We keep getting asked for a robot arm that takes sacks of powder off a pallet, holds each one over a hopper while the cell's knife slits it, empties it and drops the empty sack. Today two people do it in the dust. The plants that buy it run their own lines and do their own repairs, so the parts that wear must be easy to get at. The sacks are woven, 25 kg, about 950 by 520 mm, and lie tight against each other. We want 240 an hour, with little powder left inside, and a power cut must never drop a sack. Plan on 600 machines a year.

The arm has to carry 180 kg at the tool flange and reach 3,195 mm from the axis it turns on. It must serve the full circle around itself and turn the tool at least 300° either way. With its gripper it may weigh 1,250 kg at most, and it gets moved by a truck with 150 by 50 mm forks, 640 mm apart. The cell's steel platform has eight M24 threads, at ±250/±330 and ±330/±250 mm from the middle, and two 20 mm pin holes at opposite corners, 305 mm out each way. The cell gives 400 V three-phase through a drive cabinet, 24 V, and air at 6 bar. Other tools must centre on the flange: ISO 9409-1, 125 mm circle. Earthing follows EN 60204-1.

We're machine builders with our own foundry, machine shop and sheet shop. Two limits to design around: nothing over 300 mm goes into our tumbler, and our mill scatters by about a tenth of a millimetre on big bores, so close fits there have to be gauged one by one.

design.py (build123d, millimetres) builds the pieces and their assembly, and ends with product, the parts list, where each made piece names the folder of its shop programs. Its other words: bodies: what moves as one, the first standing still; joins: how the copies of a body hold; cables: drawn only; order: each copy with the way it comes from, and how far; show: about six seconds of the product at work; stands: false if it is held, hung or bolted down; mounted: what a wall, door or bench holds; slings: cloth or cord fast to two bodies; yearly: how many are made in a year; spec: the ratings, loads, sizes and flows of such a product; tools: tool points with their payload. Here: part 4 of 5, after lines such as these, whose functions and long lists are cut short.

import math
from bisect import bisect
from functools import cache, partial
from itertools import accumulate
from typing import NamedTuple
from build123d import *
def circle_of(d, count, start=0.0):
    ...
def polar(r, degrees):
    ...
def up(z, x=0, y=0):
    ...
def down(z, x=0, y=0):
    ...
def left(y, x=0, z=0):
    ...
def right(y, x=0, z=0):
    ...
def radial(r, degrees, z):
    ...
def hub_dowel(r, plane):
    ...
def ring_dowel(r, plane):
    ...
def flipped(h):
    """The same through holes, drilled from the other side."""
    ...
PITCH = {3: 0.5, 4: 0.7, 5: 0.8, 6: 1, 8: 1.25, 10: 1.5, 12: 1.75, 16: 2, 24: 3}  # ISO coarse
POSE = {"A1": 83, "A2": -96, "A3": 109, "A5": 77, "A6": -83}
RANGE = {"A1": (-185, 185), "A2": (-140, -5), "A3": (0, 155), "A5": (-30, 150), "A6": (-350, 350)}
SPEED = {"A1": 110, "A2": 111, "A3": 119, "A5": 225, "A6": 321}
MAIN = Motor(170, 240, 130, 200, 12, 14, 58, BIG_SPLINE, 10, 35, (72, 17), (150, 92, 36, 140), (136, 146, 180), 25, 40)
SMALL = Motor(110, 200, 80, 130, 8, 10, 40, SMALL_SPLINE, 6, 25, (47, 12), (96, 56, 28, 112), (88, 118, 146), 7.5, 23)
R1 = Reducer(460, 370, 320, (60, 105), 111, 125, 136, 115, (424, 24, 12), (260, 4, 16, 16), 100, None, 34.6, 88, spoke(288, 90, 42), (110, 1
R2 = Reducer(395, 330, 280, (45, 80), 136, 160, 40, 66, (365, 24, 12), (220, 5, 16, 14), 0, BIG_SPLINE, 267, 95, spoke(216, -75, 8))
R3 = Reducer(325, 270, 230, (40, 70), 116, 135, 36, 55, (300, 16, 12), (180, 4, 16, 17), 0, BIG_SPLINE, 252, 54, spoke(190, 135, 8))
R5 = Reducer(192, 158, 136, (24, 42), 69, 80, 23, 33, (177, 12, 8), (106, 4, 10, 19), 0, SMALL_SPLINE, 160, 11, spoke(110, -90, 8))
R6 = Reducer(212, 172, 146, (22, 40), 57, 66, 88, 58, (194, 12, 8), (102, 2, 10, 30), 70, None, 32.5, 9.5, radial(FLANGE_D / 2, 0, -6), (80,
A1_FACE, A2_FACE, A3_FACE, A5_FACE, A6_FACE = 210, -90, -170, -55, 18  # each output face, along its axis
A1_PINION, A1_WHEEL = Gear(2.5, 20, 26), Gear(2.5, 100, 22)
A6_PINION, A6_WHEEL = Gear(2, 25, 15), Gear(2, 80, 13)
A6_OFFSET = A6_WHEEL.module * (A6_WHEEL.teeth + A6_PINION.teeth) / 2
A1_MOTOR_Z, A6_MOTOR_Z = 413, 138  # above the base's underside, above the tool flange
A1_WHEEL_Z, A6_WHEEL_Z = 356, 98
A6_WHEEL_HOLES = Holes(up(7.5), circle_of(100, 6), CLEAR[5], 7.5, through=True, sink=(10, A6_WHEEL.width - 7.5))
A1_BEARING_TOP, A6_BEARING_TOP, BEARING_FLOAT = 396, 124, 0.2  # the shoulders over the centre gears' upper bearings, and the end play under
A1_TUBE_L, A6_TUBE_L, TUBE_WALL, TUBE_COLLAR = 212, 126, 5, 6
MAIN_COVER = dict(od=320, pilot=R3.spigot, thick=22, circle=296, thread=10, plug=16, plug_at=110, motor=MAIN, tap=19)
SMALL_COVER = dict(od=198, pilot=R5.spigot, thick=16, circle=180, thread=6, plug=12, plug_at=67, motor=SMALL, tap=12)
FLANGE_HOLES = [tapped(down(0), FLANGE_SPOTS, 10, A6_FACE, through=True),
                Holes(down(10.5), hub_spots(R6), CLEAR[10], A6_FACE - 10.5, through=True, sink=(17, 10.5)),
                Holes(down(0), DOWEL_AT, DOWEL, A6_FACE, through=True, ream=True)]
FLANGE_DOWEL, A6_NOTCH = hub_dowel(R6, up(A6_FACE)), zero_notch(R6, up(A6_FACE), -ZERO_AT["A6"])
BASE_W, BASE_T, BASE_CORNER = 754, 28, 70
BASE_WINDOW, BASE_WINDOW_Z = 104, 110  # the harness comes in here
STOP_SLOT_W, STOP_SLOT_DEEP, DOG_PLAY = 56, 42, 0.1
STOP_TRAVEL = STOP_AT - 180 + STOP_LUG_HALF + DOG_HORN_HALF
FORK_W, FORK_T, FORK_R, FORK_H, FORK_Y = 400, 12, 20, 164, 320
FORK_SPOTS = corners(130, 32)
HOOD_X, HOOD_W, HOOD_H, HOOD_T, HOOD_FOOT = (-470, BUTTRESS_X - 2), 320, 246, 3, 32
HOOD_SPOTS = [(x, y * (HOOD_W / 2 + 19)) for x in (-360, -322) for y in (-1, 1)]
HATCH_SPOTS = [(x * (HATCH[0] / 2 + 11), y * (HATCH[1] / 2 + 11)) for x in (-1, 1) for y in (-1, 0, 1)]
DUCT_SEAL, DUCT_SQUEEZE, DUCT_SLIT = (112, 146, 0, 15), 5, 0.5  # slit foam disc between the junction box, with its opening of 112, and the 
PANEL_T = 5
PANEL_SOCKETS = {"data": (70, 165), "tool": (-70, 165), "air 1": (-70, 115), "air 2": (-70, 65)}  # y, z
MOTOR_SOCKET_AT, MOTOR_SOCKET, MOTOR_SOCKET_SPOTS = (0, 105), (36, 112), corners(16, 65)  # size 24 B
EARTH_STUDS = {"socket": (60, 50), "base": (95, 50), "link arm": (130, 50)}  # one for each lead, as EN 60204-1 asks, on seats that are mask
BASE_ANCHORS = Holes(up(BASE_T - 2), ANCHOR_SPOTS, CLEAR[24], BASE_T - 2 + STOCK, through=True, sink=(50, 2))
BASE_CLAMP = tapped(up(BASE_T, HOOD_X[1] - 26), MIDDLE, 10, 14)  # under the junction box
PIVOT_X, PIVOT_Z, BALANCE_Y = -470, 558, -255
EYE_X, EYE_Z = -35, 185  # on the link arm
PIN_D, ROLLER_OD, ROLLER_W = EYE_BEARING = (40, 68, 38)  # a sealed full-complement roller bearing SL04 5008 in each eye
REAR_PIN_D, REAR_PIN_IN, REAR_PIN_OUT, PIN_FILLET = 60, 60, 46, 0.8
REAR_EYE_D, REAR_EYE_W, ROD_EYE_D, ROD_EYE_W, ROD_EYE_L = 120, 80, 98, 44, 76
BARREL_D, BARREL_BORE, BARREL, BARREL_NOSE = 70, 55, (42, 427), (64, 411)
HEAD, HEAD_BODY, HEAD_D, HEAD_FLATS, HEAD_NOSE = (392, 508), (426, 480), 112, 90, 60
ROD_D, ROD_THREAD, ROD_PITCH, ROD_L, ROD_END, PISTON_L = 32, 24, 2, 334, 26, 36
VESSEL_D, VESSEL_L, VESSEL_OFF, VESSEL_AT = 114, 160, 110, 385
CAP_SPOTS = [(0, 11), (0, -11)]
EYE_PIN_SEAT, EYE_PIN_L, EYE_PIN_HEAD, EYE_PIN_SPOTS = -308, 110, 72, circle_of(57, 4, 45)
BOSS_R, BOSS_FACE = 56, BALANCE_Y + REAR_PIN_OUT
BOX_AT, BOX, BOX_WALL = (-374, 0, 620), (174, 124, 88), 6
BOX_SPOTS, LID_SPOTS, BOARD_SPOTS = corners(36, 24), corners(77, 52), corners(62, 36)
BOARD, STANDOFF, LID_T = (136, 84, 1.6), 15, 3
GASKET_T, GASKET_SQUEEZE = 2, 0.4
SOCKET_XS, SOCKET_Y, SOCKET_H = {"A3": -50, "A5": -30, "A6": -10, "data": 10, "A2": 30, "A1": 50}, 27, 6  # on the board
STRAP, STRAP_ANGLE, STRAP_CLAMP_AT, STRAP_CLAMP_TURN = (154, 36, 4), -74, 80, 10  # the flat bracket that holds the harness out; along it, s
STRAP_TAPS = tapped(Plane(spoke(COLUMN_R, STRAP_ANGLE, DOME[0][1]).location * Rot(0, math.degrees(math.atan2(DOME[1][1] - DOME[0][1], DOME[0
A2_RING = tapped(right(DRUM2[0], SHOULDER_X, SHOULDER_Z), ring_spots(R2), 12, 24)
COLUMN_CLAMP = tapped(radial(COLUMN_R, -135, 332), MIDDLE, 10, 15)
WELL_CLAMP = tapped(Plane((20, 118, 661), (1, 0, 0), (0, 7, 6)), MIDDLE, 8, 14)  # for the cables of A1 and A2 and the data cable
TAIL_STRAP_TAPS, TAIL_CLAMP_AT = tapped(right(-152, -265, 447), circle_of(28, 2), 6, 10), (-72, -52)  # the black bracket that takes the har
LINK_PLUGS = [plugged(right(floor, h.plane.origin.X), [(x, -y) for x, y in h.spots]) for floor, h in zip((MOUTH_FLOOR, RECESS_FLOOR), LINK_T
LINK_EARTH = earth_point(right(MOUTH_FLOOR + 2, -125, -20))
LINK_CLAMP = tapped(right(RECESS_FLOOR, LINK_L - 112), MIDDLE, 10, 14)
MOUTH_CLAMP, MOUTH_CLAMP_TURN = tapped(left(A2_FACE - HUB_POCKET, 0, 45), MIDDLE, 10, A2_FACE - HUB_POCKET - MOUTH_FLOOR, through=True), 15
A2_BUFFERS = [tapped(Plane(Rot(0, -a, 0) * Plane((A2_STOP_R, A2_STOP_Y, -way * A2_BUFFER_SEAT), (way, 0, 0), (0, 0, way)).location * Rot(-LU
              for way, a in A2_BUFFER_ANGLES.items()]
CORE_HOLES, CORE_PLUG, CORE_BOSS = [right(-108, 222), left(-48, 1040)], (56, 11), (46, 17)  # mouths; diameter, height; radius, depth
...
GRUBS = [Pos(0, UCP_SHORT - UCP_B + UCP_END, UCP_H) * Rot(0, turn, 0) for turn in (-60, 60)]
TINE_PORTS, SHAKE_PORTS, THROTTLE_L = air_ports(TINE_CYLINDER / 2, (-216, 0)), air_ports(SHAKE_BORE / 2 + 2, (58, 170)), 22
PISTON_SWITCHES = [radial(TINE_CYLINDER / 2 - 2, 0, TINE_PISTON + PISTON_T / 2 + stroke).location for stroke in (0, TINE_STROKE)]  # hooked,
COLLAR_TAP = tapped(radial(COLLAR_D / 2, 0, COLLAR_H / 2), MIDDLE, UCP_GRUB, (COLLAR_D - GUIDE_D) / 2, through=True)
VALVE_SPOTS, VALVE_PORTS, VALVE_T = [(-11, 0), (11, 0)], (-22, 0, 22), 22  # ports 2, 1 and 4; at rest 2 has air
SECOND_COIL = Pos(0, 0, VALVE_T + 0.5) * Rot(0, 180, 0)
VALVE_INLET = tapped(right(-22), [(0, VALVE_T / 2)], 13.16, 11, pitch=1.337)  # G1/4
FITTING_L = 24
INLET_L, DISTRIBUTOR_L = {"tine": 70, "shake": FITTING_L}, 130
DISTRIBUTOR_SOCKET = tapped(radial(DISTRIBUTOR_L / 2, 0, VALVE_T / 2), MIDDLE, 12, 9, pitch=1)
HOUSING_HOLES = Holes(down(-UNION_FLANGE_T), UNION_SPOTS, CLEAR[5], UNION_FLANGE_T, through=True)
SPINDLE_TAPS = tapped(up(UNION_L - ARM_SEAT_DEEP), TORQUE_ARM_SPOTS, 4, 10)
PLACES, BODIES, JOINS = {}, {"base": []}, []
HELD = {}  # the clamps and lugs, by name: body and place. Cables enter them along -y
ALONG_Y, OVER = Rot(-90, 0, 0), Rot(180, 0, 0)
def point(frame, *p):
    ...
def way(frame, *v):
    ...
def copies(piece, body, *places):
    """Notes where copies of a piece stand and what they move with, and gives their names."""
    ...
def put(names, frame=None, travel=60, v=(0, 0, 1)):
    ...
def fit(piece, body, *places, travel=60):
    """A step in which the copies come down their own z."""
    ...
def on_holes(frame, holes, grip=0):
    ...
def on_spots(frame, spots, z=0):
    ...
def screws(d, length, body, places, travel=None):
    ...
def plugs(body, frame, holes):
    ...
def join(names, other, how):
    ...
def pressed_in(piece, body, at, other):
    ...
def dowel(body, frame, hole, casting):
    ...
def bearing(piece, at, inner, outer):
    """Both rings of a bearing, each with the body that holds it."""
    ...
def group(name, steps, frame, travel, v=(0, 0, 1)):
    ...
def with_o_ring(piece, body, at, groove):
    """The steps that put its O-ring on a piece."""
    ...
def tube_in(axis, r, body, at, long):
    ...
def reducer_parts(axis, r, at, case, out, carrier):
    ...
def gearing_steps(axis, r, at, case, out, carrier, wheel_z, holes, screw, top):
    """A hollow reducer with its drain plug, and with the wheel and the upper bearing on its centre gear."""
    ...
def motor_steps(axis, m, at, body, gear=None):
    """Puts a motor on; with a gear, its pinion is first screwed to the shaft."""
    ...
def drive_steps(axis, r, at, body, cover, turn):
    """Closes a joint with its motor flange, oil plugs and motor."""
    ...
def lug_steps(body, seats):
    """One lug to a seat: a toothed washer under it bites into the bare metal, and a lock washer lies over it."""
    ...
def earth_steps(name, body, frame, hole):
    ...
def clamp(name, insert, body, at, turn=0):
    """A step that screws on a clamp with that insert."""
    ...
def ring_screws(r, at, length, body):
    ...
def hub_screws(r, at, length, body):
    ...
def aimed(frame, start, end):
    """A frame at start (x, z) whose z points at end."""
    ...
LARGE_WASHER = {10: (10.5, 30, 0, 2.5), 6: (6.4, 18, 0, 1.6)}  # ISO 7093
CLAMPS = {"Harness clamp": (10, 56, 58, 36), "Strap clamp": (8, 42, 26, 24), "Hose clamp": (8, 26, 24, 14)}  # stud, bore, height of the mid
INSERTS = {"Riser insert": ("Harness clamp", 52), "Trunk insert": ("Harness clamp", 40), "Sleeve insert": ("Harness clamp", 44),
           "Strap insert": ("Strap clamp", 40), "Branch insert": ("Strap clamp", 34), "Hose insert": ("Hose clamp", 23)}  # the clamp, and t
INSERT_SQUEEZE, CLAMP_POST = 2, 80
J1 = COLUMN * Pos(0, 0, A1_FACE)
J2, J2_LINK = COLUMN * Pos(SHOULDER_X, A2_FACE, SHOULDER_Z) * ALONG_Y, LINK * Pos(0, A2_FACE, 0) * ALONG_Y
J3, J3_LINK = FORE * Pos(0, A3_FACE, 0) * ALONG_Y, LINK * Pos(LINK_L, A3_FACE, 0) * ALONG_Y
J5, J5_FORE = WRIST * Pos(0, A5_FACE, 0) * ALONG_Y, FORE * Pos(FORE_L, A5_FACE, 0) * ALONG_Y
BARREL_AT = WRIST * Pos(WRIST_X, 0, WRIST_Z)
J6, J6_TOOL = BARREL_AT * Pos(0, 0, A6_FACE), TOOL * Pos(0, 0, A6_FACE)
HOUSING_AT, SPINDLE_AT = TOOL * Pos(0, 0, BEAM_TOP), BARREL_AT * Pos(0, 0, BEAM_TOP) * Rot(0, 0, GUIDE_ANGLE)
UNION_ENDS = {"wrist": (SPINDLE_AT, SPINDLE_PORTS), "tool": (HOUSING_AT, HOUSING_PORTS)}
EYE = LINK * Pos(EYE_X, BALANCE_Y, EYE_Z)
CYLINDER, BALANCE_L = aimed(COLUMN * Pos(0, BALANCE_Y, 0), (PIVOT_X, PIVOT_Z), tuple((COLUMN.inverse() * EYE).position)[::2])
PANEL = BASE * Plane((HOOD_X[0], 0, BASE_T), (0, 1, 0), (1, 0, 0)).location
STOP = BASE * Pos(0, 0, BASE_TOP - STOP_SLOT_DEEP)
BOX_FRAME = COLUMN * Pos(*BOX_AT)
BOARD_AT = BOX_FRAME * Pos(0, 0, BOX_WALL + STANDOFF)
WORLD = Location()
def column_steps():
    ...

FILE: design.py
def junction_steps():
    hood, foot = BASE * Pos(0, 0, BASE_T) * Rot(0, 0, -90), BASE * Pos(0, 0, BASE_T)
    sockets, motor_socket, earth = PANEL_TAPS
    data, tool, *air = on_holes(PANEL, sockets)
    tray, panel, shell = copies("Junction tray", "base", foot), copies("Connector plate", "base", PANEL), copies("Junction hood", "base", hood)
    box = [put(tray), put(join(panel, *tray, "weld"), WORLD), put(join(join(shell, *tray, "weld"), *panel, "weld"), WORLD, HOOD_H),
           fit("Motor socket", "base", PANEL * motor_socket.plane.location), screws(4, 10, "base", on_holes(PANEL, motor_socket, 4)),
           fit("Signal socket", "base", data, tool), fit("Air union", "base", *air), screws(8, 16, "base", on_holes(PANEL, earth)),
           *lug_steps("base", {f"{name} stud": PANEL * Pos(*spot, PANEL_T) for name, spot in EARTH_STUDS.items()}), fit("Nut M8", "base", *on_spots(PANEL, EARTH_STUDS.values(), PANEL_T + LUG_STACK))]
    inside = clamp("base", "Riser insert", "base", *on_holes(BASE, BASE_CLAMP, HOOD_T), 90)  # through the left opening
    steps = [fit("Duct seal", "base", BASE * radial(DUCT_SQUEEZE / 2 - DUCT_SEAL[3] - HOOD_X[1], 180, BASE_WINDOW_Z).location),
             *group("junction box", box, WORLD, 200, (-1, 0, 0)), screws(8, 16, "base", on_spots(foot, HOOD_SPOTS, HOOD_T)),
             {"put": inside["put"], "path": [[0, 0, 60], [-45, 0, 0], [0, HOOD_W, 0]]}]
    for taps in HATCH_TAPS:
        gasket = hood * taps.plane.location
        cover = gasket * Pos(0, 0, GASKET_T - GASKET_SQUEEZE)
        steps += [fit("Junction gasket", "base", gasket), fit("Junction cover", "base", cover), screws(4, 10, "base", on_spots(cover, HATCH_SPOTS, HOOD_T))]
    return steps


def base_steps():
    pockets = [BASE * Pos(0, side * FORK_Y, BASE_T) for side in (1, -1)]
    return [*junction_steps(), fit("Anchor washer", "base", *on_holes(BASE, BASE_ANCHORS)), fit("Anchor bolt", "base", *on_holes(BASE, BASE_ANCHORS, 4), travel=70),
            *[put(copies("Fork pocket", "base", at), at, 150, (0, side, 0)) for at, side in zip(pockets, (1, -1))],
            screws(12, 35, "base", [spot for at in pockets for spot in on_spots(at, FORK_SPOTS, FORK_T)], 200)]


def arm_steps():
    """Each reducer goes into its drum first; the screws of its carrier follow from the motor's side, before the flange closes it."""
    forearm = [put(copies("Forearm", "forearm", FORE)), plugs("forearm", FORE, FORE_PLUGS), put(join(copies("Grommet", "forearm", FORE), "Forearm-1", "press"), FORE, 30, (0, -1, 0)),
               *[pressed_in("Core plug", "forearm", FORE * mouth.offset(-1).location, "Forearm-1") for mouth in CORE_HOLES],
               dowel("forearm", FORE, ring_dowel(R3, A3_RING.plane), "Forearm"), dowel("forearm", J5_FORE, hub_dowel(R5, Plane.XY), "Forearm"),
               put(reducer_parts("A3", R3, J3, "forearm", J3_LINK, "link arm"), J3 * OVER, 200), ring_screws(R3, J3, 55, "forearm"),
               fit("Buffer", "forearm", *on_holes(FORE, A3_BUFFERS)), *[clamp(f"forearm {k}", "Hose insert", "forearm", *on_holes(FORE, hole), 90) for k, hole in enumerate(FORE_CLAMPS, 1)],
               clamp("elbow", "Sleeve insert", "forearm", *on_holes(FORE, ELBOW_CLAMP), 90)]
    [post] = on_holes(LINK, flipped(MOUTH_CLAMP))
    in_mouth = copies("Clamp post", "link arm", post), clamp("mouth", "Sleeve insert", "link arm", post * Pos(0, 0, CLAMP_POST), 90 + MOUTH_CLAMP_TURN)["put"]
    link = [put(copies("Link arm", "link arm", LINK)), *[plugs("link arm", LINK, holes) for holes in LINK_PLUGS], *earth_steps("link arm earth", "link arm", LINK, LINK_EARTH),
            *[fit("Shoulder buffer", "link arm", *on_holes(LINK, hole), travel=25) for hole in A2_BUFFERS], *[{"put": names, "path": [way(post, 0, 0, 13), way(LINK, -300, 0, 0)]} for names in in_mouth],
            *[dowel("link arm", at, hub_dowel(r, Plane.XY), "Link arm") for r, at in ((R2, J2_LINK), (R3, J3_LINK))], clamp("recess", "Sleeve insert", "link arm", *on_holes(LINK, LINK_CLAMP), 90)]
    return [dowel("column", COLUMN, ring_dowel(R2, A2_RING.plane), "Rotating column"), put(reducer_parts("A2", R2, J2, "column", J2_LINK, "link arm"), J2 * OVER, 250),
            ring_screws(R2, J2, 55, "column"), *group("link arm", link, J2 * OVER, 150),
            hub_screws(R2, J2_LINK, 160, "link arm"), *drive_steps("A2", R2, J2, "column", MAIN_COVER, 180),
            *group("forearm", forearm, J3, 250), hub_screws(R3, J3_LINK, 140, "link arm"), *drive_steps("A3", R3, J3, "forearm", MAIN_COVER, 0)]


def wrist_steps():
    flange = [put(copies("Tool flange", "tool", TOOL)), dowel("tool", TOOL, FLANGE_DOWEL, "Tool flange"),
              pressed_in("Dowel pin", "tool", *on_holes(TOOL, FLANGE_HOLES[2], -12), "Tool flange-1")]
    strap = WRIST * GUIDE_TAPS.plane.location
    tab = strap * GUIDE_TAB.location
    guide = [put(copies("Guide strap", "wrist", strap)), clamp("guide", "Hose insert", "wrist", tab), fit("Nut M8", "wrist", tab * OVER * Pos(0, 0, GUIDE_STRAP[2]), travel=20)]
    wrist = [put(copies("Swing frame", "wrist", WRIST)), plugs("wrist", WRIST, A6_FILLER[1]), *[dowel("wrist", WRIST, hole, "Swing frame") for hole in SWING_DOWELS],
             clamp("wrist", "Hose insert", "wrist", *on_holes(WRIST, WRIST_CLAMP), 90),
             put(reducer_parts("A5", R5, J5, "wrist", J5_FORE, "forearm"), J5 * OVER, 150), ring_screws(R5, J5, 35, "wrist"),
             *gearing_steps("A6", R6, J6, "wrist", J6_TOOL, "tool", A6_WHEEL_Z - A6_FACE, A6_WHEEL_HOLES, (5, 16), A6_BEARING_TOP - A6_FACE),
             ring_screws(R6, J6, 35, "wrist"), *tube_in("A6", R6, "tool", J6_TOOL, A6_TUBE_L),
             put(join(copies("A6 tube seal", "wrist", BARREL_AT * Pos(0, 0, A6_MOTOR_Z) * OVER), "Swing frame-1", "press"), WORLD),
             *group("tool flange", flange, OVER, 60), screws(10, 20, "tool", on_holes(TOOL, FLANGE_HOLES[1])),
             *group("guide strap", guide, strap, 60), screws(6, 16, "wrist", on_holes(WRIST, GUIDE_TAPS, GUIDE_STRAP[2])),
             *motor_steps("A6", SMALL, BARREL_AT * Pos(-A6_OFFSET, 0, A6_MOTOR_Z) * Rot(0, 0, 90), "wrist", A6_PINION)]
    return [*group("wrist", wrist, J5, 200), hub_screws(R5, J5_FORE, 90, "forearm"), *drive_steps("A5", R5, J5, "wrist", SMALL_COVER, 0)]


def balancer_steps():
    """Piston and rod eye are set with threadlocker. It is pinned without pressure, then filled to 176 bar with the link arm upright."""
    eye, rod_at = CYLINDER * Pos(0, 0, BALANCE_L), CYLINDER * Pos(0, 0, BALANCE_L - ROD_EYE_L - ROD_L)
    pin, eye_pin = COLUMN * right(BOSS_FACE, PIVOT_X, PIVOT_Z).location, LINK * right(EYE_PIN_SEAT, EYE_X, EYE_Z).location
    piston, cap = rod_at * Pos(0, 0, -PISTON_L), pin * Pos(0, 0, REAR_PIN_OUT + ROLLER_W / 2)
    gauge, valve = (on_holes(CYLINDER, hole)[0] for hole in HEAD_TAPPINGS)
    pressed = lambda piece, at: put(join(copies(piece, "balancer", CYLINDER), "Balancer head-1", "press"), at, 120)
    head = [put(copies("Balancer head", "balancer", CYLINDER)), pressed("Rod bush", CYLINDER * OVER), fit("Rod seal", "balancer", CYLINDER), pressed("Rod wiper", CYLINDER),
            fit("Barrel O-ring", "balancer", CYLINDER * Pos(0, 0, sum(HEAD_GLAND[1:]) / 2) * OVER)]
    plunger = [put(copies("Balancer piston", "balancer rod", piston)), fit("Piston seal", "balancer rod", piston), *group("rod", with_o_ring("Balancer rod", "balancer rod", rod_at, ROD_RELIEFS[0]), rod_at, 60)]
    rear, front = (bearing("Eye", at * left(-ROLLER_W / 2).location, *bodies) for at, *bodies in ((CYLINDER, "column", "balancer"), (eye, "link arm", "balancer rod")))
    join(rear[1:], "Rear eye-1", "press")
    join(front[1:], "Rod eye-1", "press")
    spacers = [eye * side.location for side in (left(ROLLER_W / 2), right(-ROLLER_W / 2))]
    bands = [put(join(copies(piece, body, CYLINDER * Pos(0, 0, z + 2)), "Bellows-1", "clamp"), CYLINDER, 100) for (piece, body), (_, z) in zip((("Head band", "balancer"), ("Rod band", "balancer rod")), cuffs())]
    unit = [put(copies("Rear eye", "balancer", CYLINDER)), put(join(copies("Balancer barrel", "balancer", CYLINDER), "Rear eye-1", "weld"), CYLINDER),  # MAG fillet
            put(rear, CYLINDER, 80, (0, -1, 0)), fit("Breather", "balancer", *on_holes(CYLINDER, BARREL_VENT)), fit("Barrel nut", "balancer", CYLINDER * Pos(0, 0, HEAD[0] - LOCK_NUT[1])),
            *group("piston", plunger, CYLINDER, 300), *group("cylinder head", head, CYLINDER, 200),
            bands[0], put(join(copies("Bellows", "balancer", CYLINDER), "Balancer head-1", "clamp"), CYLINDER, 100), bands[1],
            fit("Rod eye", "balancer rod", eye), put(front, eye, 60, (0, 1, 0)), *[pressed_in("Eye spacer", "link arm", at, front[0]) for at in spacers],
            *[fit("Accumulator elbow", "balancer", *on_holes(CYLINDER, port)) for port in HEAD_PORTS],
            fit("Accumulator", "balancer", *[CYLINDER * Pos(x, 0, VESSEL_AT) * OVER for x in (-VESSEL_OFF, VESSEL_OFF)], travel=30), fit("Pressure gauge", "balancer", gauge), fit("Filling valve", "balancer", valve),
            fit("Grease nipple", "balancer", *on_holes(CYLINDER, REAR_EYE_GREASE[1]))]
    return [put(join(copies("Rear pin", "column", pin), "Rotating column-1", "press"), pin, 80), {"group": "counterbalance", "steps": unit},
            {"put": ["@counterbalance"], "turn": {"at": point(CYLINDER), "axis": way(CYLINDER, 0, 1, 0), "angle": 14}, "from": way(pin), "travel": 200},
            fit("Rear cap", "column", cap), fit("Washer M8", "column", *on_spots(cap, CAP_SPOTS, CAP_T)), screws(8, 45, "column", on_spots(cap, CAP_SPOTS, CAP_T + 1.6)),
            fit("Eye pin", "link arm", eye_pin, travel=140), screws(6, 16, "link arm", on_holes(eye_pin, EYE_PIN_HOLES)), fit("Grease nipple", "link arm", *on_holes(eye_pin, EYE_PIN_GREASE[1]))]


def strap_steps(piece, taps, spot, turn):
    """A flat bracket on the column, with a clamp behind its end."""
    at = COLUMN * taps.plane.location
    strap = [put(copies(piece, "column", at)), clamp(piece, "Strap insert", "column", at * Pos(*spot) * OVER, turn), fit("Nut M8", "column", at * Pos(*spot, STRAP[2]))]
    return [*group(piece.lower(), strap, at, 40), screws(6, 12, "column", on_holes(COLUMN, taps, STRAP[2]))]


def gauge_steps():
    cases = ((R1, J1, "column"), (R2, J2, "column"), (R3, J3, "forearm"), (R5, J5, "wrist"), (R6, J6, "wrist"))
    return [fit("Gauge cartridge", body, *on_holes(at, gauge_hole(r)), travel=22) for r, at, body in cases]


def box_steps():
    gasket = BOX_FRAME * Pos(0, 0, BOX[2])
    lid = gasket * Pos(0, 0, GASKET_T - GASKET_SQUEEZE)
    return [fit("Converter box", "column", BOX_FRAME), fit("Bonded seal", "column", *on_spots(BOX_FRAME, BOX_SPOTS, BOX_WALL), travel=100),
            screws(6, 16, "column", on_spots(BOX_FRAME, BOX_SPOTS, BOX_WALL + 1)), fit("Standoff", "column", *on_spots(BOX_FRAME, BOARD_SPOTS, BOX_WALL), travel=100),
            fit("Converter board", "column", BOARD_AT, travel=100), screws(3, 8, "column", on_spots(BOARD_AT, BOARD_SPOTS, BOARD[2])),
            fit("M12 socket", "column", *on_holes(BOX_FRAME, BOX_SOCKETS)), fit("M12 plug", "column", *on_holes(BOX_FRAME, BOX_SOCKETS, M12_FACE)),
            fit("Converter gasket", "column", gasket), fit("Converter lid", "column", lid), screws(4, 12, "column", on_spots(lid, LID_SPOTS, LID_T))]


HALVES = {"right": TOOL * Pos(HALF_X, 0, HALF_Z), "left": TOOL * Rot(0, 0, 180) * Pos(HALF_X, 0, HALF_Z)}
TINE_PIN = (LEVER_PIN[0], RAKE_Z + LEVER_PIN[1])
TINE_AIM, TINE_REACH = aimed(WORLD, TRUNNION, TINE_PIN)
SHAKE_AIM, SHAKE_REACH = aimed(Pos(0, SHAKE_Y, 0), SHAKE_ANCHOR, SHAKE_PIN)
VALVES = {kind: TOOL * right(-BEAM_Y - BEAM[0] / 2, x, BEAM_TOP - 60).location for kind, x in VALVE_XS.items()}
DISTRIBUTOR = TOOL * left(BEAM[0] / 2 - BEAM_Y, -150, BEAM_TOP - 60).location
POSTS = [TOOL * Rot(0, 0, a) * Pos(0, -BEAM_Y - (BEAM[0] + POST[0]) / 2, BEAM_TOP - 2) for a in (0, 180)]
BLOCK_SPOTS = circle_of(BLOCK_BOLTS, 2)


def blocks(shaft):
    """The two pillow blocks that a shaft hangs in."""
    return [shaft * Rot(0, 0, a) * Pos(0, BEAM_Y, BLOCK_H) * OVER for a in (0, 180)]


def block_steps(shaft, fixed, turning):
    steps = []
    for at in blocks(shaft):
        steps.append(put(copies("Pillow block", fixed, at) + copies("Pillow block outer ring", fixed, at) + copies("Pillow block inner ring", turning, at), at, 60, (0, -1, 0)))
        steps += [fit("Set screw", turning, at * grub * Pos(0, 0, SHAFT_D / 2 + UCP_GRUB), travel=12) for grub in GRUBS]
    return steps


def block_screws(shaft, body, travel=60):
    spots = lambda z: [spot for at in blocks(shaft) for spot in on_spots(at, BLOCK_SPOTS, BLOCK_FOOT + z)]
    return [fit("Heavy washer M8", body, *spots(0), travel=travel), fit("Lock washer M8", body, *spots(4), travel=travel), screws(8, 30, body, spots(4.8), travel)]


def plate_steps(side, at):
    """A collar over each bush carries the plate, and one under it ends the lift. The bushes are screwed tight when the rods run freely; all screws are set with threadlocker."""
    frame, rider, top = f"{side} frame", f"{side} plate", DECK_Z + BUSH_FLANGE[2]
    bushes, rods, switch = on_spots(at, GUIDE_SPOTS, DECK_Z), on_spots(at, GUIDE_SPOTS, PRESS_Z), at * SWITCH_AT.location

    def collars(spots, face, travel):
        places = [at * Pos(x, y) * Rot(0, 0, 180 * (x < 0)) * face.location for x, y in spots]
        return [fit("Collar", rider, *places, travel=travel), *[fit("Set screw", rider, *on_holes(place, COLLAR_TAP, UCP_GRUB - COLLAR_TAP.depth), travel=12) for place in places]]
    return [fit("Ball bush", frame, *bushes, travel=280), screws(4, 16, frame, [spot for bush in bushes for spot in on_spots(bush, BUSH_SPOTS, BUSH_FLANGE[2])]),
            fit("Guide rod", rider, *rods, travel=380), *collars(GUIDE_SPOTS, up(top), 240), *collars(GUIDE_SPOTS, down(top - BUSH_L - PRESS_LIFT), 140),
            *[step for k in (2, 1) for step in collars(GUIDE_SPOTS[-1:], up(PRESS_Z + GUIDE_L - k * COLLAR_H), 190)],
            fit("Large washer M6", rider, *on_spots(at, GUIDE_SPOTS, PRESS_Z + GUIDE_L), travel=20), screws(6, 12, rider, on_spots(at, GUIDE_SPOTS, PRESS_Z + GUIDE_L + LARGE_WASHER[6][3])),
            fit("Plate switch", frame, switch), screws(4, 16, frame, on_spots(switch, SWITCH_SPOTS, SWITCH[2])),
            put(copies("Pressing plate", rider, at * Pos(0, 0, PRESS_Z - PRESS_T)), at, 320, (1, 0, 0)), screws(6, 25, rider, [foot * OVER * Pos(0, 0, PRESS_T) for foot in rods])]


def half_steps(side, at):
    """One half of the gripper. Its frame and its rake are TIG welded."""
    frame, rake, axle = f"{side} frame", f"{side} rake", at * Pos(0, 0, RAKE_Z)
    upright = lambda origin, y: origin * right(y).location
    shaft, bar = copies("Rake shaft", rake, axle * ALONG_Y), copies("Rake bar", rake, axle * HOOKED * Pos(RAKE_BAR_AT[0], 0, RAKE_BAR_AT[1]) * ALONG_Y * Rot(0, 0, -90))
    arms = join(join(copies("Rake arm", rake, upright(axle * HOOKED, -RAKE_Y), upright(axle * HOOKED, RAKE_Y + PLATE_T)), *shaft, "weld"), *bar, "weld")
    rake_steps = [put(bar), put(join(copies("Tine", rake, *[axle * Pos(0, y, 0) * TINE_AT for y in TINE_YS]), *bar, "weld"), axle * HOOKED * OVER, 40), put(arms[:1], at, 30, (0, -1, 0)), put(shaft, at, 120, (0, 1, 0)),
                  put(join(copies("Rake lever", rake, upright(axle, PIVOT_L / 2 + PLATE_T)), *shaft, "weld"), at, 260, (0, 1, 0)), put(arms[1:], at, 120, (0, 1, 0))]
    deck, cross = copies("Deck", frame, at * Pos(0, 0, DECK_Z - DECK_T)), copies("Cross bar", frame, at * Pos(0, 0, CROSS_Z) * ALONG_Y)
    hangers, swing = copies("Hanger", frame, upright(at, -HANGER_Y), upright(at, HANGER_Y + PLATE_T)), copies("Gripper shaft", frame, at * ALONG_Y)
    for other in deck + cross + swing:
        join(hangers, other, "weld")
    cheek_y, lug = TINE_CYLINDER / 2 + 0.25, join(copies("Shake lug", frame, upright(at, SHAKE_Y - PIVOT_L / 2)), *cross, "weld")
    throttles = lambda kind, aim, ports: fit("Flow control", f"{side} {kind} cylinder", *on_holes(at * aim, ports), travel=12)
    cylinder = lambda kind, aim: copies(f"{kind.title()} cylinder", f"{side} {kind} cylinder", at * aim) + copies(f"{kind.title()} piston rod", f"{side} {kind} rod", at * aim)
    pivot = lambda body, plane: fit("Shoulder screw", body, at * plane.location, travel=40)
    jam_nut = lambda body, plane: fit("Jam nut M10", body, at * plane.location, travel=12)
    switches = copies("Piston switch", f"{side} tine cylinder", *[at * TINE_AIM * spot for spot in PISTON_SWITCHES])
    steps = [put(deck), put(hangers, at), put(join(copies("Cheek", frame, upright(at, -cheek_y), upright(at, cheek_y + PLATE_T)), *deck, "weld"), at),
             *group(f"{side} cross bar", [put(cross), put(lug, at, 100, (0, -1, 0))], at, 100, (-1, 0, 0)), put(swing, at, SHAFT_L, (0, 1, 0)),
             put(join(copies("Switch post", frame, at * SWITCH_AT.offset(-SWITCH_POST_T).location), *deck, "weld"), at),
             *group(f"{side} rake", rake_steps + block_steps(axle, frame, rake), OVER, 100), *block_screws(axle, frame), put(cylinder("tine", TINE_AIM) + switches, at * TINE_AIM * OVER, 200),
             pivot(f"{side} tine cylinder", left(TINE_CYLINDER / 2 + PIVOT_L, *TRUNNION)), pivot(f"{side} tine cylinder", right(-TINE_CYLINDER / 2 - PIVOT_L, *TRUNNION)),
             pivot(rake, right(-PIVOT_L / 2, *TINE_PIN)), jam_nut(rake, left(PIVOT_L / 2 + PLATE_T, *TINE_PIN)),
             *plate_steps(side, at), *block_steps(at, "tool", frame),
             put(cylinder("shake", SHAKE_AIM), at * SHAKE_AIM * OVER, 200), pivot(frame, left(SHAKE_Y + PIVOT_L / 2, *SHAKE_PIN)), jam_nut(frame, right(SHAKE_Y - PIVOT_L / 2 - PLATE_T, *SHAKE_PIN)),
             throttles("tine", TINE_AIM, TINE_PORTS), throttles("shake", SHAKE_AIM, SHAKE_PORTS)]
    bracket = at * Pos(-HALF_X, 0, BEAM_TOP - HALF_Z) * BRACKET_AT
    return [put(copies("Shake bracket", "tool", bracket), OVER), fit("Lock washer M8", "tool", *on_spots(bracket * OVER, BRACKET_SPOTS, BRACKET_T)),
            screws(8, 25, "tool", on_spots(bracket * OVER, BRACKET_SPOTS, BRACKET_T + WASHER_T)),
            *group(f"{side} half", steps, OVER, 200), *block_screws(at, "tool"), pivot("tool", right(SHAKE_Y - PIVOT_L / 2, *SHAKE_ANCHOR)),
            jam_nut("tool", left(SHAKE_Y + PIVOT_L / 2 + BRACKET_T, *SHAKE_ANCHOR))]


def union_steps():
    """The union goes up through the top plate, and its arm down over the guide strap. Their screws are set with threadlocker."""
    arm = SPINDLE_AT * SPINDLE_TAPS.plane.location
    fittings = [fit("Air fitting", body, *[spot for line in ("air 1", "air 2") for spot in on_holes(at, ports[line])], travel=20) for body, (at, ports) in UNION_ENDS.items()]
    sockets = [fit("Tool plug", body, *on_holes(at, ports["tool"]), travel=20) for body, (at, ports) in UNION_ENDS.items()]
    return [put(copies("Rotary union housing", "tool", HOUSING_AT) + copies("Rotary union spindle", "wrist", SPINDLE_AT), OVER, UNION_L + 20),
            screws(5, 16, "tool", on_holes(HOUSING_AT, HOUSING_HOLES)), *fittings,
            fit("Torque arm", "wrist", arm, travel=200), screws(4, 12, "wrist", on_holes(SPINDLE_AT, SPINDLE_TAPS, TORQUE_ARM[2])), *sockets]

def gripper_steps():
    top = TOOL * Pos(0, 0, BEAM_TOP)
    faces = [*on_spots(top, TOP_SPOTS), *[spot for half in HALVES.values() for at in blocks(half) for spot in on_spots(at, BLOCK_SPOTS)], *[spot for at in POSTS for spot in on_holes(at, POST_HOLES, -POST[0])]]
    steps = [put(copies("Gripper adapter", "tool", TOOL * Pos(0, 0, -ADAPTER_T)), OVER),
             put(copies("Top plate", "tool", top), OVER), screws(10, 45, "tool", on_holes(TOOL, FLANGE_HOLES[0], -BEAM_TOP))]
    for name, y in (("near", -BEAM_Y), ("far", BEAM_Y)):
        beam = TOOL * Plane((-BEAM[2] / 2, y, BEAM_TOP - BEAM[1] / 2), (0, 1, 0), (1, 0, 0)).location
        mine = lambda places: [at * Pos(0, 0, -SLOT_LIP) for at in places if (TOOL.inverse() * at).position.Y * y > 0]
        nuts = copies("Slot nut M8", "tool", *mine(faces)) + copies("Slot nut M4", "tool", *mine([spot for at in (*VALVES.values(), DISTRIBUTOR) for spot in on_spots(at, VALVE_SPOTS)]))
        bar = copies("Beam", "tool", beam)
        caps = [put(join(copies("Beam cap", "tool", at), *bar, "press"), at) for at in (beam * OVER, beam * Pos(0, 0, BEAM[2]))]
        spots = [spot for spot in TOP_SPOTS if spot[1] == y]
        steps += [*group(f"{name} beam", [put(bar), put(nuts, beam, BEAM[2]), *caps], OVER, 60),
                  fit("Washer M8", "tool", *on_spots(top, spots, TOP_PLATE[2])), screws(8, 25, "tool", on_spots(top, spots, TOP_PLATE[2] + 1.6))]
    steps += [fit("Distributor", "tool", DISTRIBUTOR, travel=30), screws(4, 30, "tool", on_spots(DISTRIBUTOR, VALVE_SPOTS, VALVE_T)), fit("Tool plug", "tool", *on_holes(DISTRIBUTOR, DISTRIBUTOR_SOCKET))]
    steps += union_steps()
    for side, at in HALVES.items():
        steps += half_steps(side, at)
    for name, at in zip(("near", "far"), POSTS):
        post = copies("Guide post", "tool", at)
        welded = [put(post), put(join(copies("Weld nut M8", "tool", *on_holes(at, POST_CLAMP)), *post, "weld"), at, 10, (0, 1, 0))]
        steps += [*group(f"{name} post", welded, at, 60, (0, -1, 0)), fit("Washer M8", "tool", *on_holes(at, POST_HOLES, POST[1] - POST[0])),
                  screws(8, 16, "tool", on_holes(at, POST_HOLES, POST[1] - POST[0] + 1.6), 60)]
    tine, shake = VALVES.values()
    units = (copies("Tine valve body", "tool", tine) + copies("Tine valve coil", "tool", tine, tine * SECOND_COIL), copies("Valve body", "tool", shake) + copies("Valve coil", "tool", shake))
    for at, unit, inlet in zip((tine, shake), units, ("Air regulator", "Air fitting")):
        steps += [put(unit, at), screws(4, 30, "tool", on_spots(at, VALVE_SPOTS, VALVE_T)), fit(inlet, "tool", *on_holes(at, VALVE_INLET))]
    return [*steps, clamp("gripper", "Hose insert", "tool", *on_holes(POSTS[0], POST_CLAMP, WELD_NUT_H)), put(copies("Sack", "tool", TOOL), OVER, 100)]


ORDER = [*column_steps(), *base_steps(), *arm_steps(), *wrist_steps(), *strap_steps("Harness strap", STRAP_TAPS, (STRAP_CLAMP_AT, 0), STRAP_CLAMP_TURN),
         *strap_steps("Tail strap", TAIL_STRAP_TAPS, TAIL_CLAMP_AT, 135), *balancer_steps(), clamp("foot", "Trunk insert", "column", *on_holes(COLUMN, COLUMN_CLAMP)),
         clamp("well", "Branch insert", "column", *on_holes(COLUMN, WELL_CLAMP), 180), *gauge_steps(), *box_steps(), *gripper_steps()]


# ---------------------------------------------------------------- harness
def station(body, frame, p, heading):
    return body, Vector(point(frame, *p)), Vector(way(frame, *heading)).normalized()


base, column, link, fore, wrist, tool = (partial(station, *pair) for pair in (("base", BASE), ("column", COLUMN), ("link arm", LINK), ("forearm", FORE), ("wrist", WRIST), ("tool", TOOL)))
ARM_WRAP = INSERTS["Sleeve insert"][1]  # a slit fabric sleeve round the cables, through the link arm and over the elbow, where the gripper's lines leave it
MAIN_CABLE, WRIST_CABLE = 17, 11  # screened servo cables with a brake pair: 4 x 6 mm2 and 4 x 1.5 mm2


def strand(route, offset=(0, 0)):
    """One cable of a bundle: the route's stations, moved aside without twisting."""
    side, out = Plane((0, 0, 0), z_dir=route[0][2]).x_dir, []
    for body, p, heading in route:
        side = (side - heading * side.dot(heading)).normalized() if abs(side.dot(heading)) < 0.99 else Plane((0, 0, 0), z_dir=heading).x_dir
        out.append((body, p + side * offset[0] + heading.cross(side) * offset[1], heading))
    return out


def cable(d, finish, *stations):
    return {"d": d, "finish": finish, "through": [[body, [round(v, 1) for v in p], [round(v, 3) for v in heading]] for body, p, heading in stations]}


def into(name, z):
    """The end of a cable in the copy of that name, which it enters down its z."""
    piece, _, k = name.rpartition("-")
    return station(next(body for body, names in BODIES.items() if name in names), PLACES[piece][int(k) - 1], (0, 0, z), (0, 0, -1))


def held(name):
    """A station in the middle of that clamp, or at the mouth of that lug."""
    return station(*HELD[name], (0, 0, 0), (0, -1, 0))


def at_union(body, line):
    """The end of one of the gripper's lines, in its plug or fitting on that body's side of the rotary union."""
    at, ports = UNION_ENDS[body]
    return station(body, *on_holes(at, ports[line]), (0, 0, M12_PLUG_L if line == "tool" else FITTING_L), (0, 0, -1))


def back(end):
    return end[0], end[1], -end[2]


def routes():
    """The harness's middle line. It crosses each joint in a free loop by the axis, and is gripped at both ends of that loop."""
    riser = [held("base"), base((-105, 0, 90), (1, 0, 0)), base((0, 0, 195), (0, 0, 1)), base((0, 0, 435), (0, 0, 1))]
    well = [column((-16, -58, 522), (-0.5, -1, 0.3)), column((-110, -109, 505), (-1, 0, -0.1)), column((-215, -108, 505), (-1, 0.1, 0.1)), column((-312, -56, 530), (-1, 0.3, -0.2))]
    round_foot = [column((-380, -72, 466), (-0.2, -0.8, -1)), held("Tail strap"), held("foot"), column((-70, -283, 322), (1, -0.15, -0.07)), held("Harness strap")]
    # The shoulder's loop is 530 long between its clamps, so that it hangs round the counterbalance's eye when the arm leans back
    shoulder = [column((210, -260, 298), (1, 0, 0.15)), held("mouth"), link((320, -262, 0), (1, 0.05, -0.1)), link((1130, -262, 0), (1, -0.08, 0))]
    elbow = [held("recess"), link((1264, -275, 0), (1, -0.15, 0)), fore((10, -420, 10), (1, -1, 0.25)), fore((205, -280, 72), (0.15, 1, 0.15)), held("elbow")]
    inside = [fore((390, -110, 176), (0.1, 1, 0.3)), fore((410, 62, 95), (0.1, 0.3, -1)), fore((470, 15, 0), (0.6, -1, 0)), fore((590, -72, 10), (1, -0.1, 0.1)),
              fore((1110, -112, 44), (1, 0, 0)), fore((1197, -155, 42), (0.35, -0.85, -0.4)), fore((1215, -228, 3), (0.35, -0.9, -0.2)),
              wrist((162, -184, -79), (0, 1, 0.25)), held("wrist")]
    outside = [held("forearm 1"), held("forearm 2"), fore((1180, -320, -12), (0.85, 0.25, 0.3)), held("guide")]
    below = [tool((70, 5, -230), (0.3, -0.2, -1)), tool((55, -135, -345), (-0.6, -1, 0)), held("gripper")]
    return riser, well, round_foot + shoulder + elbow, inside, outside, below


def gripper_leads():
    """From the distributor to the three coils and the six switches. Those of each half pass close over its swing shaft."""
    ways = {}
    for k, ((side, at), out) in enumerate(zip(HALVES.items(), (1, -1))):
        frame, cylinder = partial(station, f"{side} frame", at), f"{side} tine cylinder"
        along = lambda n: [*[tool((0, -174, -122 - 5 * n), (1, 0, 0))] * (out > 0), frame((-40, -out * (150 + 5 * n), 27), (1, 0.3 * out, 0.1))]
        ends = [[frame((80, -40 * out, 25 - 70 * n), (0.5, out, -0.3)), station(cylinder, switch, (12, 0, 3), (-1, 0, 0))] for n, switch in enumerate(PLACES["Piston switch"][2 * k:][:2])]
        ends.append([frame((48, 160, -50), (0, 0.6, -1)), station(f"{side} frame", at * SWITCH_AT.location, (-SWITCH[0] / 2, 0, SWITCH[2] / 2), (1, 0, 0))])
        ways[side] = [along(n) + end for n, end in enumerate(ends)]
    coils = [at * Pos(-63, -44, VALVE_T / 2) for at in PLACES["Valve coil"] + PLACES["Tine valve coil"]]
    under = lambda at: tool(((TOOL.inverse() * at).position.X - 20, -BEAM_Y, BEAM_TOP - 135), (0.6, -1, 0))
    ways = ways["left"] + [[under(at), station("tool", at, (0, 0, 0), (0, 1, 0))] for at in coils] + ways["right"]
    return [[station("tool", DISTRIBUTOR, (13 * (n - 4), 14, VALVE_T / 2), (0, 1, 0)), *rest] for n, rest in enumerate(ways)]


def harness():
    riser, well, arm, inside, outside, below = routes()
    trunk, over = riser + well + arm, [fore((400, -130, 200), (0.2, 1, 0.6)), fore((330, 110, 130), (-0.5, 0.7, -0.6))]
    panel = lambda y, z, deep: station("base", PANEL, (y, z, deep), (0, 0, 1))
    number = lambda name: list(SOCKET_XS).index(name) + 1
    box = lambda name: back(into(f"M12 plug-{number(name)}", M12_PLUG_L))
    under_tail = [column((-400, 190, 560), (0, 0, -1)), column((-390, 20, 425), (0, -1, 0))]
    black, grey, blue, earth = "black rubber", "grey plastic", "#1f6fc0 plastic", "#8fb52a plastic"
    lane = {"A3": (0, 0), "A1": polar(17.5, 244), "A2": polar(17.5, 304), "data": polar(22, 24), "base earth": polar(22, 72),
            **{name: polar(14.5, a) for name, a in (("A5", 0), ("A6", 48), ("air 1", 96), ("air 2", 140), ("tool", 175), ("earth", 200))}}
    narrow = dict(zip(("air 1", "air 2", "tool"), circle_of(13, 3, 60)))
    beyond = lambda branch, offset: strand(trunk + branch, offset)[len(trunk):]
    feed = lambda z: panel(MOTOR_SOCKET_AT[0], MOTOR_SOCKET_AT[1] + z, 22)
    abreast = {"A1": (-8.5, 0), "A2": (8.5, 0), "data": (0, 11)}
    branch = lambda name: [*strand(riser, lane[name]), *strand([*riser, column((10, -10, 662), (0.1, 0.7, 0.9)), column((14, 72, 708), (0.1, 1, 0)), held("well")], abreast[name])[len(riser):]]
    cables = [cable(MAIN_CABLE, black, feed(-44), *branch("A1"), column((-85, 235, 605), (-1, 0.1, -0.1)), into("Main motor plug-1", PLUG_OUT)),
              cable(MAIN_CABLE, black, feed(-24), *branch("A2"), column((60, 235, 625), (0.6, 0.8, 0)), into("Main motor plug-2", PLUG_OUT)),
              cable(8, black, box("A1"), column((-250, 190, 630), (1, 0, -0.4)), into("Main resolver plug-1", PLUG_OUT)),
              cable(8, black, box("A2"), column((-150, 270, 640), (1, 0.3, 0)), into("Main resolver plug-2", PLUG_OUT)),
              cable(8, grey, panel(*PANEL_SOCKETS["data"], 14), base((-385, 0, 116), (1, -0.4, -0.4)), *branch("data"), column((-70, 225, 640), (-1, 0.3, 0.1)), column((-300, 190, 690), (-1, -0.3, 0)), back(box("data"))),
              *[cable(3, grey, station("column", BOARD_AT, (x, SOCKET_Y, BOARD[2] + SOCKET_H), (0, 0, 1)), back(into(f"M12 socket-{number(name)}", -M12_TAIL))) for name, x in SOCKET_XS.items()]]
    turns = {"A5": [wrist((152, 145, -12), (0, 1, 0))], "A6": [wrist((108, 102, -38), (0.15, 1, 0.1)), wrist((145, 146, 0), (0.7, 0, 0.7))]}
    for k, (axis, size, n) in enumerate((("A3", "Main", 3), ("A5", "Wrist", 2), ("A6", "Wrist", 1))):
        last, d = (over, MAIN_CABLE) if axis == "A3" else (inside + turns[axis], WRIST_CABLE)
        power, signal = ((0, 0), (0, -13)) if axis == "A3" else (polar(5.7, 180 * k), polar(8, 180 * k + 90))
        cables += [cable(d, black, feed(16 * k - 4), *strand(trunk, lane[axis]), *beyond(last, power), into(f"{size} motor plug-{n}", PLUG_OUT)),
                   cable(8, black, box(axis), *strand(under_tail, (9 * k, 0)), *strand(trunk, polar(13.5, 235 + 37 * k))[1 - len(arm):], *beyond(last, signal), into(f"{size} resolver plug-{n}", PLUG_OUT))]
    cables += [cable(5, earth, feed(46), base((-422, 35, 172), (-0.2, 1, -0.4)), held("socket stud")),
               cable(5, earth, back(held("base stud")), base((-425, 55, 125), (0.4, -1, -0.3)), *strand(riser, lane["base earth"])[:1], base((-170, 20, 110), (1, 0.1, 0.3)),
                     base((-70, 40, 158), (0.5, 0.7, 0.5)), held("base earth")),
               cable(5, earth, back(held("link arm stud")), base((-425, 70, 138), (0.3, -1, -0.3)), *strand(trunk, lane["earth"])[:-7], link((70, -225, 30), (0, 1, -0.4)),
                     link((-85, -160, 42), (-1, 0.1, 0)), held("link arm earth"))]
    cables.append(cable(ARM_WRAP, black, *arm[-8:]))
    under_wrap = [fore((16, -414, 10), (1, -1, 0.2)), fore((231, -287, 60), (-0.35, 0.95, 0.15)), fore((295, -160, 25), (1, 0, -0.3))]
    tool_line = lambda name, deep: [panel(*PANEL_SOCKETS[name], deep), *strand(trunk, lane[name])[:-3], *strand(trunk[:-3] + under_wrap + outside, narrow[name])[len(trunk) - 3:], at_union("wrist", name)]
    facing = dict(zip(("air 2", "air 1", "tool"), narrow.values()))  # under the union each air tube lies on its valve's side
    gripper_line = lambda name: [back(at_union("tool", name)), *strand(below, facing[name])]
    port = lambda kind, k: station("tool", VALVES[kind], (VALVE_PORTS[k], -22 - (INLET_L[kind] if k == 1 else 16), VALVE_T / 2), (0, 1, 0))
    cables += [cable(6, grey, *tool_line("tool", 14)), cable(6, grey, *gripper_line("tool"), tool((0, -189, -140), (0, 0.1, 1)), into("Tool plug-1", M12_PLUG_L)),
               *[cable(4, grey, *lead) for lead in gripper_leads()]]
    # Port 2 goes to the tine cylinders' rod ends, which hooks the tines, and to the shake cylinders' cap ends, which holds the plates level.
    for n, (kind, aim, ports, outlets) in enumerate((("tine", TINE_AIM, TINE_PORTS, (2, 0)), ("shake", SHAKE_AIM, SHAKE_PORTS, (0, 2))), 1):
        cables += [cable(10, blue, *tool_line(f"air {n}", 6)), cable(10, blue, *gripper_line(f"air {n}"), port(kind, 1))]
        for (side, at), out in zip(HALVES.items(), (1, -1)):
            for k, (z, _), throttle in zip(outlets, ports.spots, on_holes(at * aim, ports)):
                end = station(f"{side} {kind} cylinder", throttle, (0, 0, THROTTLE_L), (0, 0, -1))
                turn = [tool((220 * out, -165, -172 - 4 * k), (out, 0, 0)), station(f"{side} frame", at, (120, -90 * out, -45 - 6 * k), (1, 0, 0))] if kind == "tine" else []
                turn.append(station(f"{side} {kind} cylinder", at * aim, (ports.plane.origin.X - 62, -45 * out, z), (-0.3, out, 0)))
                heading = (0.2, 1, 0.6) if (kind, side, k) == ("shake", "right", 0) else (out, 0.6, 0)  # the nearest port lies straight behind its valve
                cables.append(cable(6, black, back(port(kind, k)), tool((VALVE_XS[kind] + VALVE_PORTS[k] + 20 * out, -195, -172), heading), *turn, end))
    return cables


# ---------------------------------------------------------------- joints and drives
def joint(name, kind, on, moves, frame, axis=(0, 0, 1), span=None):
    return {"name": name, "type": kind, "on": on, "moves": moves, "at": point(frame), "axis": way(frame, *axis), **({"range": list(span)} if span else {})}


def loop(first, second, frame):
    return {"between": [first, second], "at": point(frame), "axis": way(frame, 0, 1, 0)}


def mechanism():
    """An axis is rated at what its reducer bears; the motor gives more through it."""
    joints, loops, couples, drives, across = [], [], [], [], (0, 1, 0)
    for axis, on, moves, frame, r, carrier_moves, motor, rated, peak in (
            ("A1", "base", "column", J1, R1, False, ("Main", 1), 3100, 7800), ("A2", "column", "link arm", J2, R2, True, ("Main", 2), 7000, 17500),
            ("A3", "link arm", "forearm", J3, R3, False, ("Main", 3), 4900, 12000), ("A5", "forearm", "wrist", J5, R5, False, ("Wrist", 2), 1200, 3000),
            ("A6", "wrist", "tool", J6, R6, True, ("Wrist", 1), 490, 1200)):
        (size, k), case = motor, on if carrier_moves else moves
        joints += [joint(axis, "hinge", on, moves, frame * Pos(0, 0, r.back / 2), span=[end - POSE[axis] for end in RANGE[axis]]),
                   joint(f"{axis} rotor", "hinge", case, f"{axis} rotor", PLACES[f"{size} motor rotor"][k - 1])]
        sun = f"{axis} sun" if r.bore else f"{axis} rotor"
        couples.append({"follows": sun, "drive": axis, "ratio": r.ratio if carrier_moves else -r.ratio, "between": [f"{axis} sun gear-1", f"{axis} crank-1"], "unit": True})
        if r.bore:
            big, small = (A1_WHEEL, A1_PINION) if r is R1 else (A6_WHEEL, A6_PINION)
            joints.append(joint(sun, "hinge", case, sun, frame * Pos(0, 0, r.back)))
            couples.append({"follows": f"{axis} rotor", "drive": sun, "ratio": -big.teeth / small.teeth, "between": [f"{axis} pinion-1", f"{axis} wheel-1"]})
        drives.append({"joint": axis, "by": [f"{size} motor stator-{k}", f"{size} motor rotor-{k}"], "rated": rated, "peak": peak, "speed": SPEED[axis], "brake": True})
    joints += [joint("balancer swing", "hinge", "column", "balancer", CYLINDER, across, (-17, 10)), joint("balancer stroke", "slide", "balancer", "balancer rod", CYLINDER * Pos(0, 0, HEAD[1]), span=(-10, 185))]
    loops.append(loop("balancer rod", "link arm", EYE))
    joints.append(joint("A1 stop", "hinge", "base", "stop dog", STOP * Pos(0, 0, STOP_SLOT_DEEP / 2), span=(-STOP_TRAVEL, STOP_TRAVEL)))
    stops = [{"joint": "A1 stop", "at": side * STOP_TRAVEL, "between": ["Stop dog-1", f"Stop tube-{k}"]} for k, side in ((1, 1), (2, -1))]
    followers = [{"joint": "A1 stop", "between": ["Stop dog-1", "A1 reducer case-1"], "pushed": True}]
    for k, (side, at) in enumerate(HALVES.items(), 1):
        frame = f"{side} frame"
        joints += [joint(f"{side} swing", "hinge", "tool", frame, at, across, (0, SHAKE_TURN)), joint(f"{side} rake", "hinge", frame, f"{side} rake", at * Pos(0, 0, RAKE_Z), across, (0, RAKE_TURN))]
        joints.append({**joint(f"{side} plate lift", "slide", frame, f"{side} plate", at * Pos(*GUIDE_SPOTS[0], DECK_Z), span=(0, PRESS_LIFT)), "holds_by": "load"})  # the sack lifts it
        collars, bushes = ([name for name in BODIES[body] if name.startswith(piece)] for piece, body in (("Collar", f"{side} plate"), ("Ball bush", frame)))
        stops += [{"joint": f"{side} plate lift", "at": lift, "between": [collar, bushes[0]]} for lift, collar in zip((0, PRESS_LIFT), collars[::len(GUIDE_SPOTS)])]
        for kind, on, works, aim, reach, span, newtons, speed in (("tine", frame, f"{side} rake", TINE_AIM, TINE_REACH, (0, TINE_STROKE), 1120, 300),
                                                                  ("shake", "tool", frame, SHAKE_AIM, SHAKE_REACH, (-SHAKE_STROKE, 0), 2800, 100)):
            name = f"{side} {kind}"
            joints += [joint(f"{name} pivot", "hinge", on, f"{name} cylinder", at * aim, across, (-8, 8)), joint(f"{name} stroke", "slide", f"{name} cylinder", f"{name} rod", at * aim, span=span)]
            loops.append(loop(f"{name} rod", works, at * aim * Pos(0, 0, reach)))
            drives.append({"joint": f"{name} stroke", "by": [f"{kind.title()} cylinder-{k}", f"{kind.title()} piston rod-{k}"], "rated": 0.7 * newtons, "peak": newtons, "speed": speed})
    return {"joints": joints, "loops": loops, "couples": couples, "drives": drives, "stops": stops, "followers": followers}


def both(kind, stroke):
    return {f"{side} {kind} stroke": stroke for side in HALVES}


def plates(lift):
    return {f"{side} plate lift": lift for side in HALVES}


def reach_to(a1, a2, a3, a6=0):
    """A move that keeps the flange level."""
    return {"A1": a1, "A2": a2, "A3": a3, "A5": -a2 - a3, "A6": a6}


# ---------------------------------------------------------------- list of pieces
ORANGE, DARK, BLACK, GREY, WHITE = "#dc4420 paint", "#45474a paint", "#1b1b1d paint", "#8d8a82 paint", "#e8e6e4 paint"


def thread(male, d, start, end, pitch=None):
    ends = [list(p) if hasattr(p, "__iter__") else [0, 0, p] for p in (start, end)]
    return {"male": male, "d": d, "pitch": pitch or PITCH[d], "from": ends[0], "to": ends[1]}


def threads_of(*holes):
    return [thread(False, h.d, *(h.plane.from_local_coords((x, y, z)) for z in (0, -h.depth)), h.pitch) for h in holes if h.pitch for x, y in h.spots]


def made(folder, material, finish, *threads):
    return {"folder": folder, "material": material, "finish": finish, **({"threads": list(threads)} if threads else {})}


def bought(name, material, finish, grams, *threads):
    return {"bought": name, "material": material, "finish": finish, "grams": round(grams, 1 if grams < 10 else None), **({"threads": list(threads)} if threads else {})}


def ring_grams(bore, d, high, density=7.85):
    return math.pi / 4000 * (d * d - bore * bore) * high * density


def reducer_pieces(axis, r, size, *sun_threads):
    """The mass of such a unit, shared out among its parts."""
    name, ((a, b), _, (c, d)) = f"cycloidal reducer of the {size} class, {r.ratio}:1", levels(r)
    part = lambda grams, finish="bright steel", *threads, material="steel": bought(name, material, finish, grams, *threads)
    main, disc, carrier = ring_grams(0.9 * r.carrier, r.carrier + 10, b - a, 6.5), ring_grams(r.bore, r.carrier, (c - b) / 2, 6), 375 * r.kg
    crank = ring_grams(0, crank_pin(r) + 3, r.back - a) + ring_grams(0, 2 * r.crank - r.sun, r.length - r.back - 2)
    sun = ring_grams(r.bore, r.sun, r.length + 14 - (d if r.bore else r.back))
    ring = ring_grams(*r.bearing, 2.7) if r.bore else 0
    return {f"{axis} reducer case": part(1000 * r.kg - carrier - 2 * (main + disc + ring) - 3 * crank - sun, ORANGE, *threads_of(gauge_hole(r), *(drain(r) if r.bore else []))),
            f"{axis} reducer carrier": part(carrier, DARK if r is R1 else ORANGE, *threads_of(carrier_holes(r))),
            f"{axis} main bearing": part(main), f"{axis} cycloid disc": part(disc), f"{axis} crank": part(crank), f"{axis} sun gear": part(sun, "bright steel", *sun_threads),
            f"{axis} reducer seal": part(r.carrier / 5, "black rubber", material="rubber FKM"), f"{axis} reducer O-ring": part(r.spigot / 60, "black rubber", material="rubber FKM"),
            **({f"{axis} sun {which} ring": part(ring) for which in ("inner", "outer")} if r.bore else {f"{axis} carrier O-ring": part(r.carrier / 60, "black rubber", material="rubber FKM")})}


def motor_pieces(size, m, rating):
    name = f"AC servo motor {rating}, with 24 V brake, resolver and M{m.plug} power plug"
    part = lambda share, material, finish, *threads: bought(name, material, finish, 1000 * m.kg * share, *threads)
    return {f"{size} motor housing": part(0.22, "aluminium", BLACK), f"{size} motor stator": part(0.35, "electrical steel and copper", "copper"),
            f"{size} motor rotor": part(0.26, "steel", "bright steel", *threads_of(shaft_hole(m))), f"{size} motor bearing": part(0.012, "steel", "bright steel"),
            f"{size} motor seal": part(0.0004, "rubber FKM", "black rubber"), f"{size} motor O-ring": part(0.0001, "rubber FKM", "black rubber"),
            f"{size} motor brake": part(0.115, "steel", "zinc steel"),
            f"{size} motor resolver": part(0.018, "electrical steel and copper", "copper"),
            f"{size} motor plug": bought(name, "zinc", "nickel", 220 if m is MAIN else 90), f"{size} resolver plug": bought(name, "zinc", "nickel", 90)}


def clamp_name(piece):
    thread, bore, *_ = CLAMPS[piece]
    return f"hinged cable clamp {bore} with closing screw and a slit rubber insert to suit the bundle, stud M{thread}"


def bearing_pieces(piece, name, grams):
    return {f"{piece} {which} ring": bought(name, "steel", "bright steel", grams / 2) for which in ("inner", "outer")}


UNION_NAME = "pneumatic rotary union with slip ring, 56 across, flanged: two passages G1/4 for 10 bar, twelve gold contacts of 2 A on M12 sockets, 250 rpm, IP65"
PIECES = {
    "Base frame": made("base_frame", "ductile iron", DARK),
    "Fork pocket": made("fork_pocket", "mild steel S235", GREY),
    "Junction hood": made("junction_hood", "mild steel S235", DARK),
    "Connector plate": made("connector_plate", "mild steel S235", DARK),
    "Rotating column": made("rotating_column", "ductile iron", ORANGE),
    "Link arm": made("link_arm", "ductile iron", ORANGE),
    "Forearm": made("forearm", "aluminium A356", ORANGE),
    "Swing frame": made("swing_frame", "aluminium A356", ORANGE),
    "Motor flange": made("motor_flange", "aluminium 6061-T6", ORANGE),
    "Wrist motor flange": made("wrist_motor_flange", "aluminium 6061-T6", ORANGE),
    "A1 pinion": made("a1_pinion", "case-hardening steel 16MnCr5", "bright steel"),
    "A1 wheel": made("a1_wheel", "case-hardening steel 16MnCr5", "bright steel"),
    "A6 pinion": made("a6_pinion", "case-hardening steel 16MnCr5", "bright steel"),
    "A6 wheel": made("a6_wheel", "case-hardening steel 16MnCr5", "bright steel"),
    "A1 cable tube": made("a1_cable_tube", "steel C45", "bright steel"),
    "A6 cable tube": made("a6_cable_tube", "steel C45", "bright steel"),
    "Tool flange": made("tool_flange", "steel C45", ORANGE),
    "Rear eye": made("rear_eye", "structural steel S355", BLACK),
    "Balancer barrel": made("balancer_barrel", "structural steel S355", BLACK, thread(True, BARREL_D, *BARREL_THREAD, ROD_PITCH)),
    "Balancer head": made("balancer_head", "steel C45", BLACK, thread(False, BARREL_D, HEAD[0], HEAD_RELIEF[1], ROD_PITCH)),
    "Balancer piston": made("balancer_piston", "steel C45", "bright steel", thread(False, ROD_THREAD, PISTON_L, 0, ROD_PITCH)),
    "Balancer rod": made("balancer_rod", "alloy steel 42CrMo4", "chrome", thread(True, ROD_THREAD, -4, -ROD_END, ROD_PITCH), thread(True, ROD_THREAD, ROD_L + 4, ROD_L + ROD_END, ROD_PITCH)),
    "Rod eye": made("rod_eye", "alloy steel 42CrMo4", BLACK, *threads_of(ROD_EYE_TAP)),
    "Rear pin": made("rear_pin", "alloy steel 42CrMo4", "bright steel"),
    "Rear cap": made("rear_cap", "mild steel S235", BLACK),
    "Eye pin": made("eye_pin", "case-hardening steel 16MnCr5", "bright steel"),
    "Converter box": made("converter_box", "aluminium A356", BLACK),
    "Converter lid": made("converter_lid", "aluminium 5052-H32", DARK),
    "Converter board": made("converter_board", "FR4", "green plastic"),
    "Gripper adapter": made("gripper_adapter", "aluminium 6061-T6", "aluminium"),
    "Top plate": made("top_plate", "aluminium 6061-T6", WHITE),
    "Beam": made("beam", "aluminium 6063-T6", "anodised aluminium"),
    "Guide post": made("guide_post", "mild steel S235", WHITE),
    "Shake bracket": made("shake_bracket", "mild steel S235", DARK),
    "Deck": made("deck", "mild steel S235", DARK),
    "Hanger": made("hanger", "mild steel S235", DARK),
    "Cheek": made("cheek", "mild steel S235", DARK),
    "Cross bar": made("cross_bar", "mild steel S235", DARK),
    "Shake lug": made("shake_lug", "mild steel S235", DARK),
    "Gripper shaft": made("gripper_shaft", "stainless steel 304", "stainless steel"),
    "Rake bar": made("rake_bar", "stainless steel 304", "stainless steel"),
    "Rake arm": made("rake_arm", "stainless steel 304", "stainless steel"),
    "Rake lever": made("rake_lever", "stainless steel 304", "stainless steel"),
    "Tine": made("tine", "stainless steel 304", "stainless steel"),
    "Pressing plate": made("pressing_plate", "aluminium 6061-T6", "anodised aluminium"),
    "Converter gasket": made("converter_gasket", "rubber EPDM", "black rubber"),
    "Junction tray": made("junction_tray", "mild steel S235", DARK),
    "Junction cover": made("junction_cover", "mild steel S235", DARK),
    "Junction gasket": made("junction_gasket", "rubber EPDM", "black rubber"),
    "Duct seal": made("duct_seal", "foam", "black rubber"),
    "Stop dog": made("stop_dog", "alloy steel 42CrMo4", "blackened steel"),
    "Stop keeper": made("stop_keeper", "structural steel S355", DARK),
    "Eye spacer": made("eye_spacer", "stainless steel 304", "stainless steel"),
    "Harness strap": made("harness_strap", "mild steel S235", GREY),
    "Tail strap": made("tail_strap", "mild steel S235", BLACK),
    "Guide strap": made("guide_strap", "mild steel S235", BLACK),
    "Stop tube": made("stop_tube", "mild steel S235", "zinc steel"),
    "A1 bell mouth": made("a1_bell_mouth", "acetal (POM)", "black plastic"),
    "Torque arm": made("torque_arm", "mild steel S235", BLACK),
    "Guide rod": made("guide_rod", "hardened shaft steel", "bright steel"),
    "Switch post": made("switch_post", "mild steel S235", DARK),
    "Rake shaft": made("rake_shaft", "stainless steel 304", "stainless steel"),
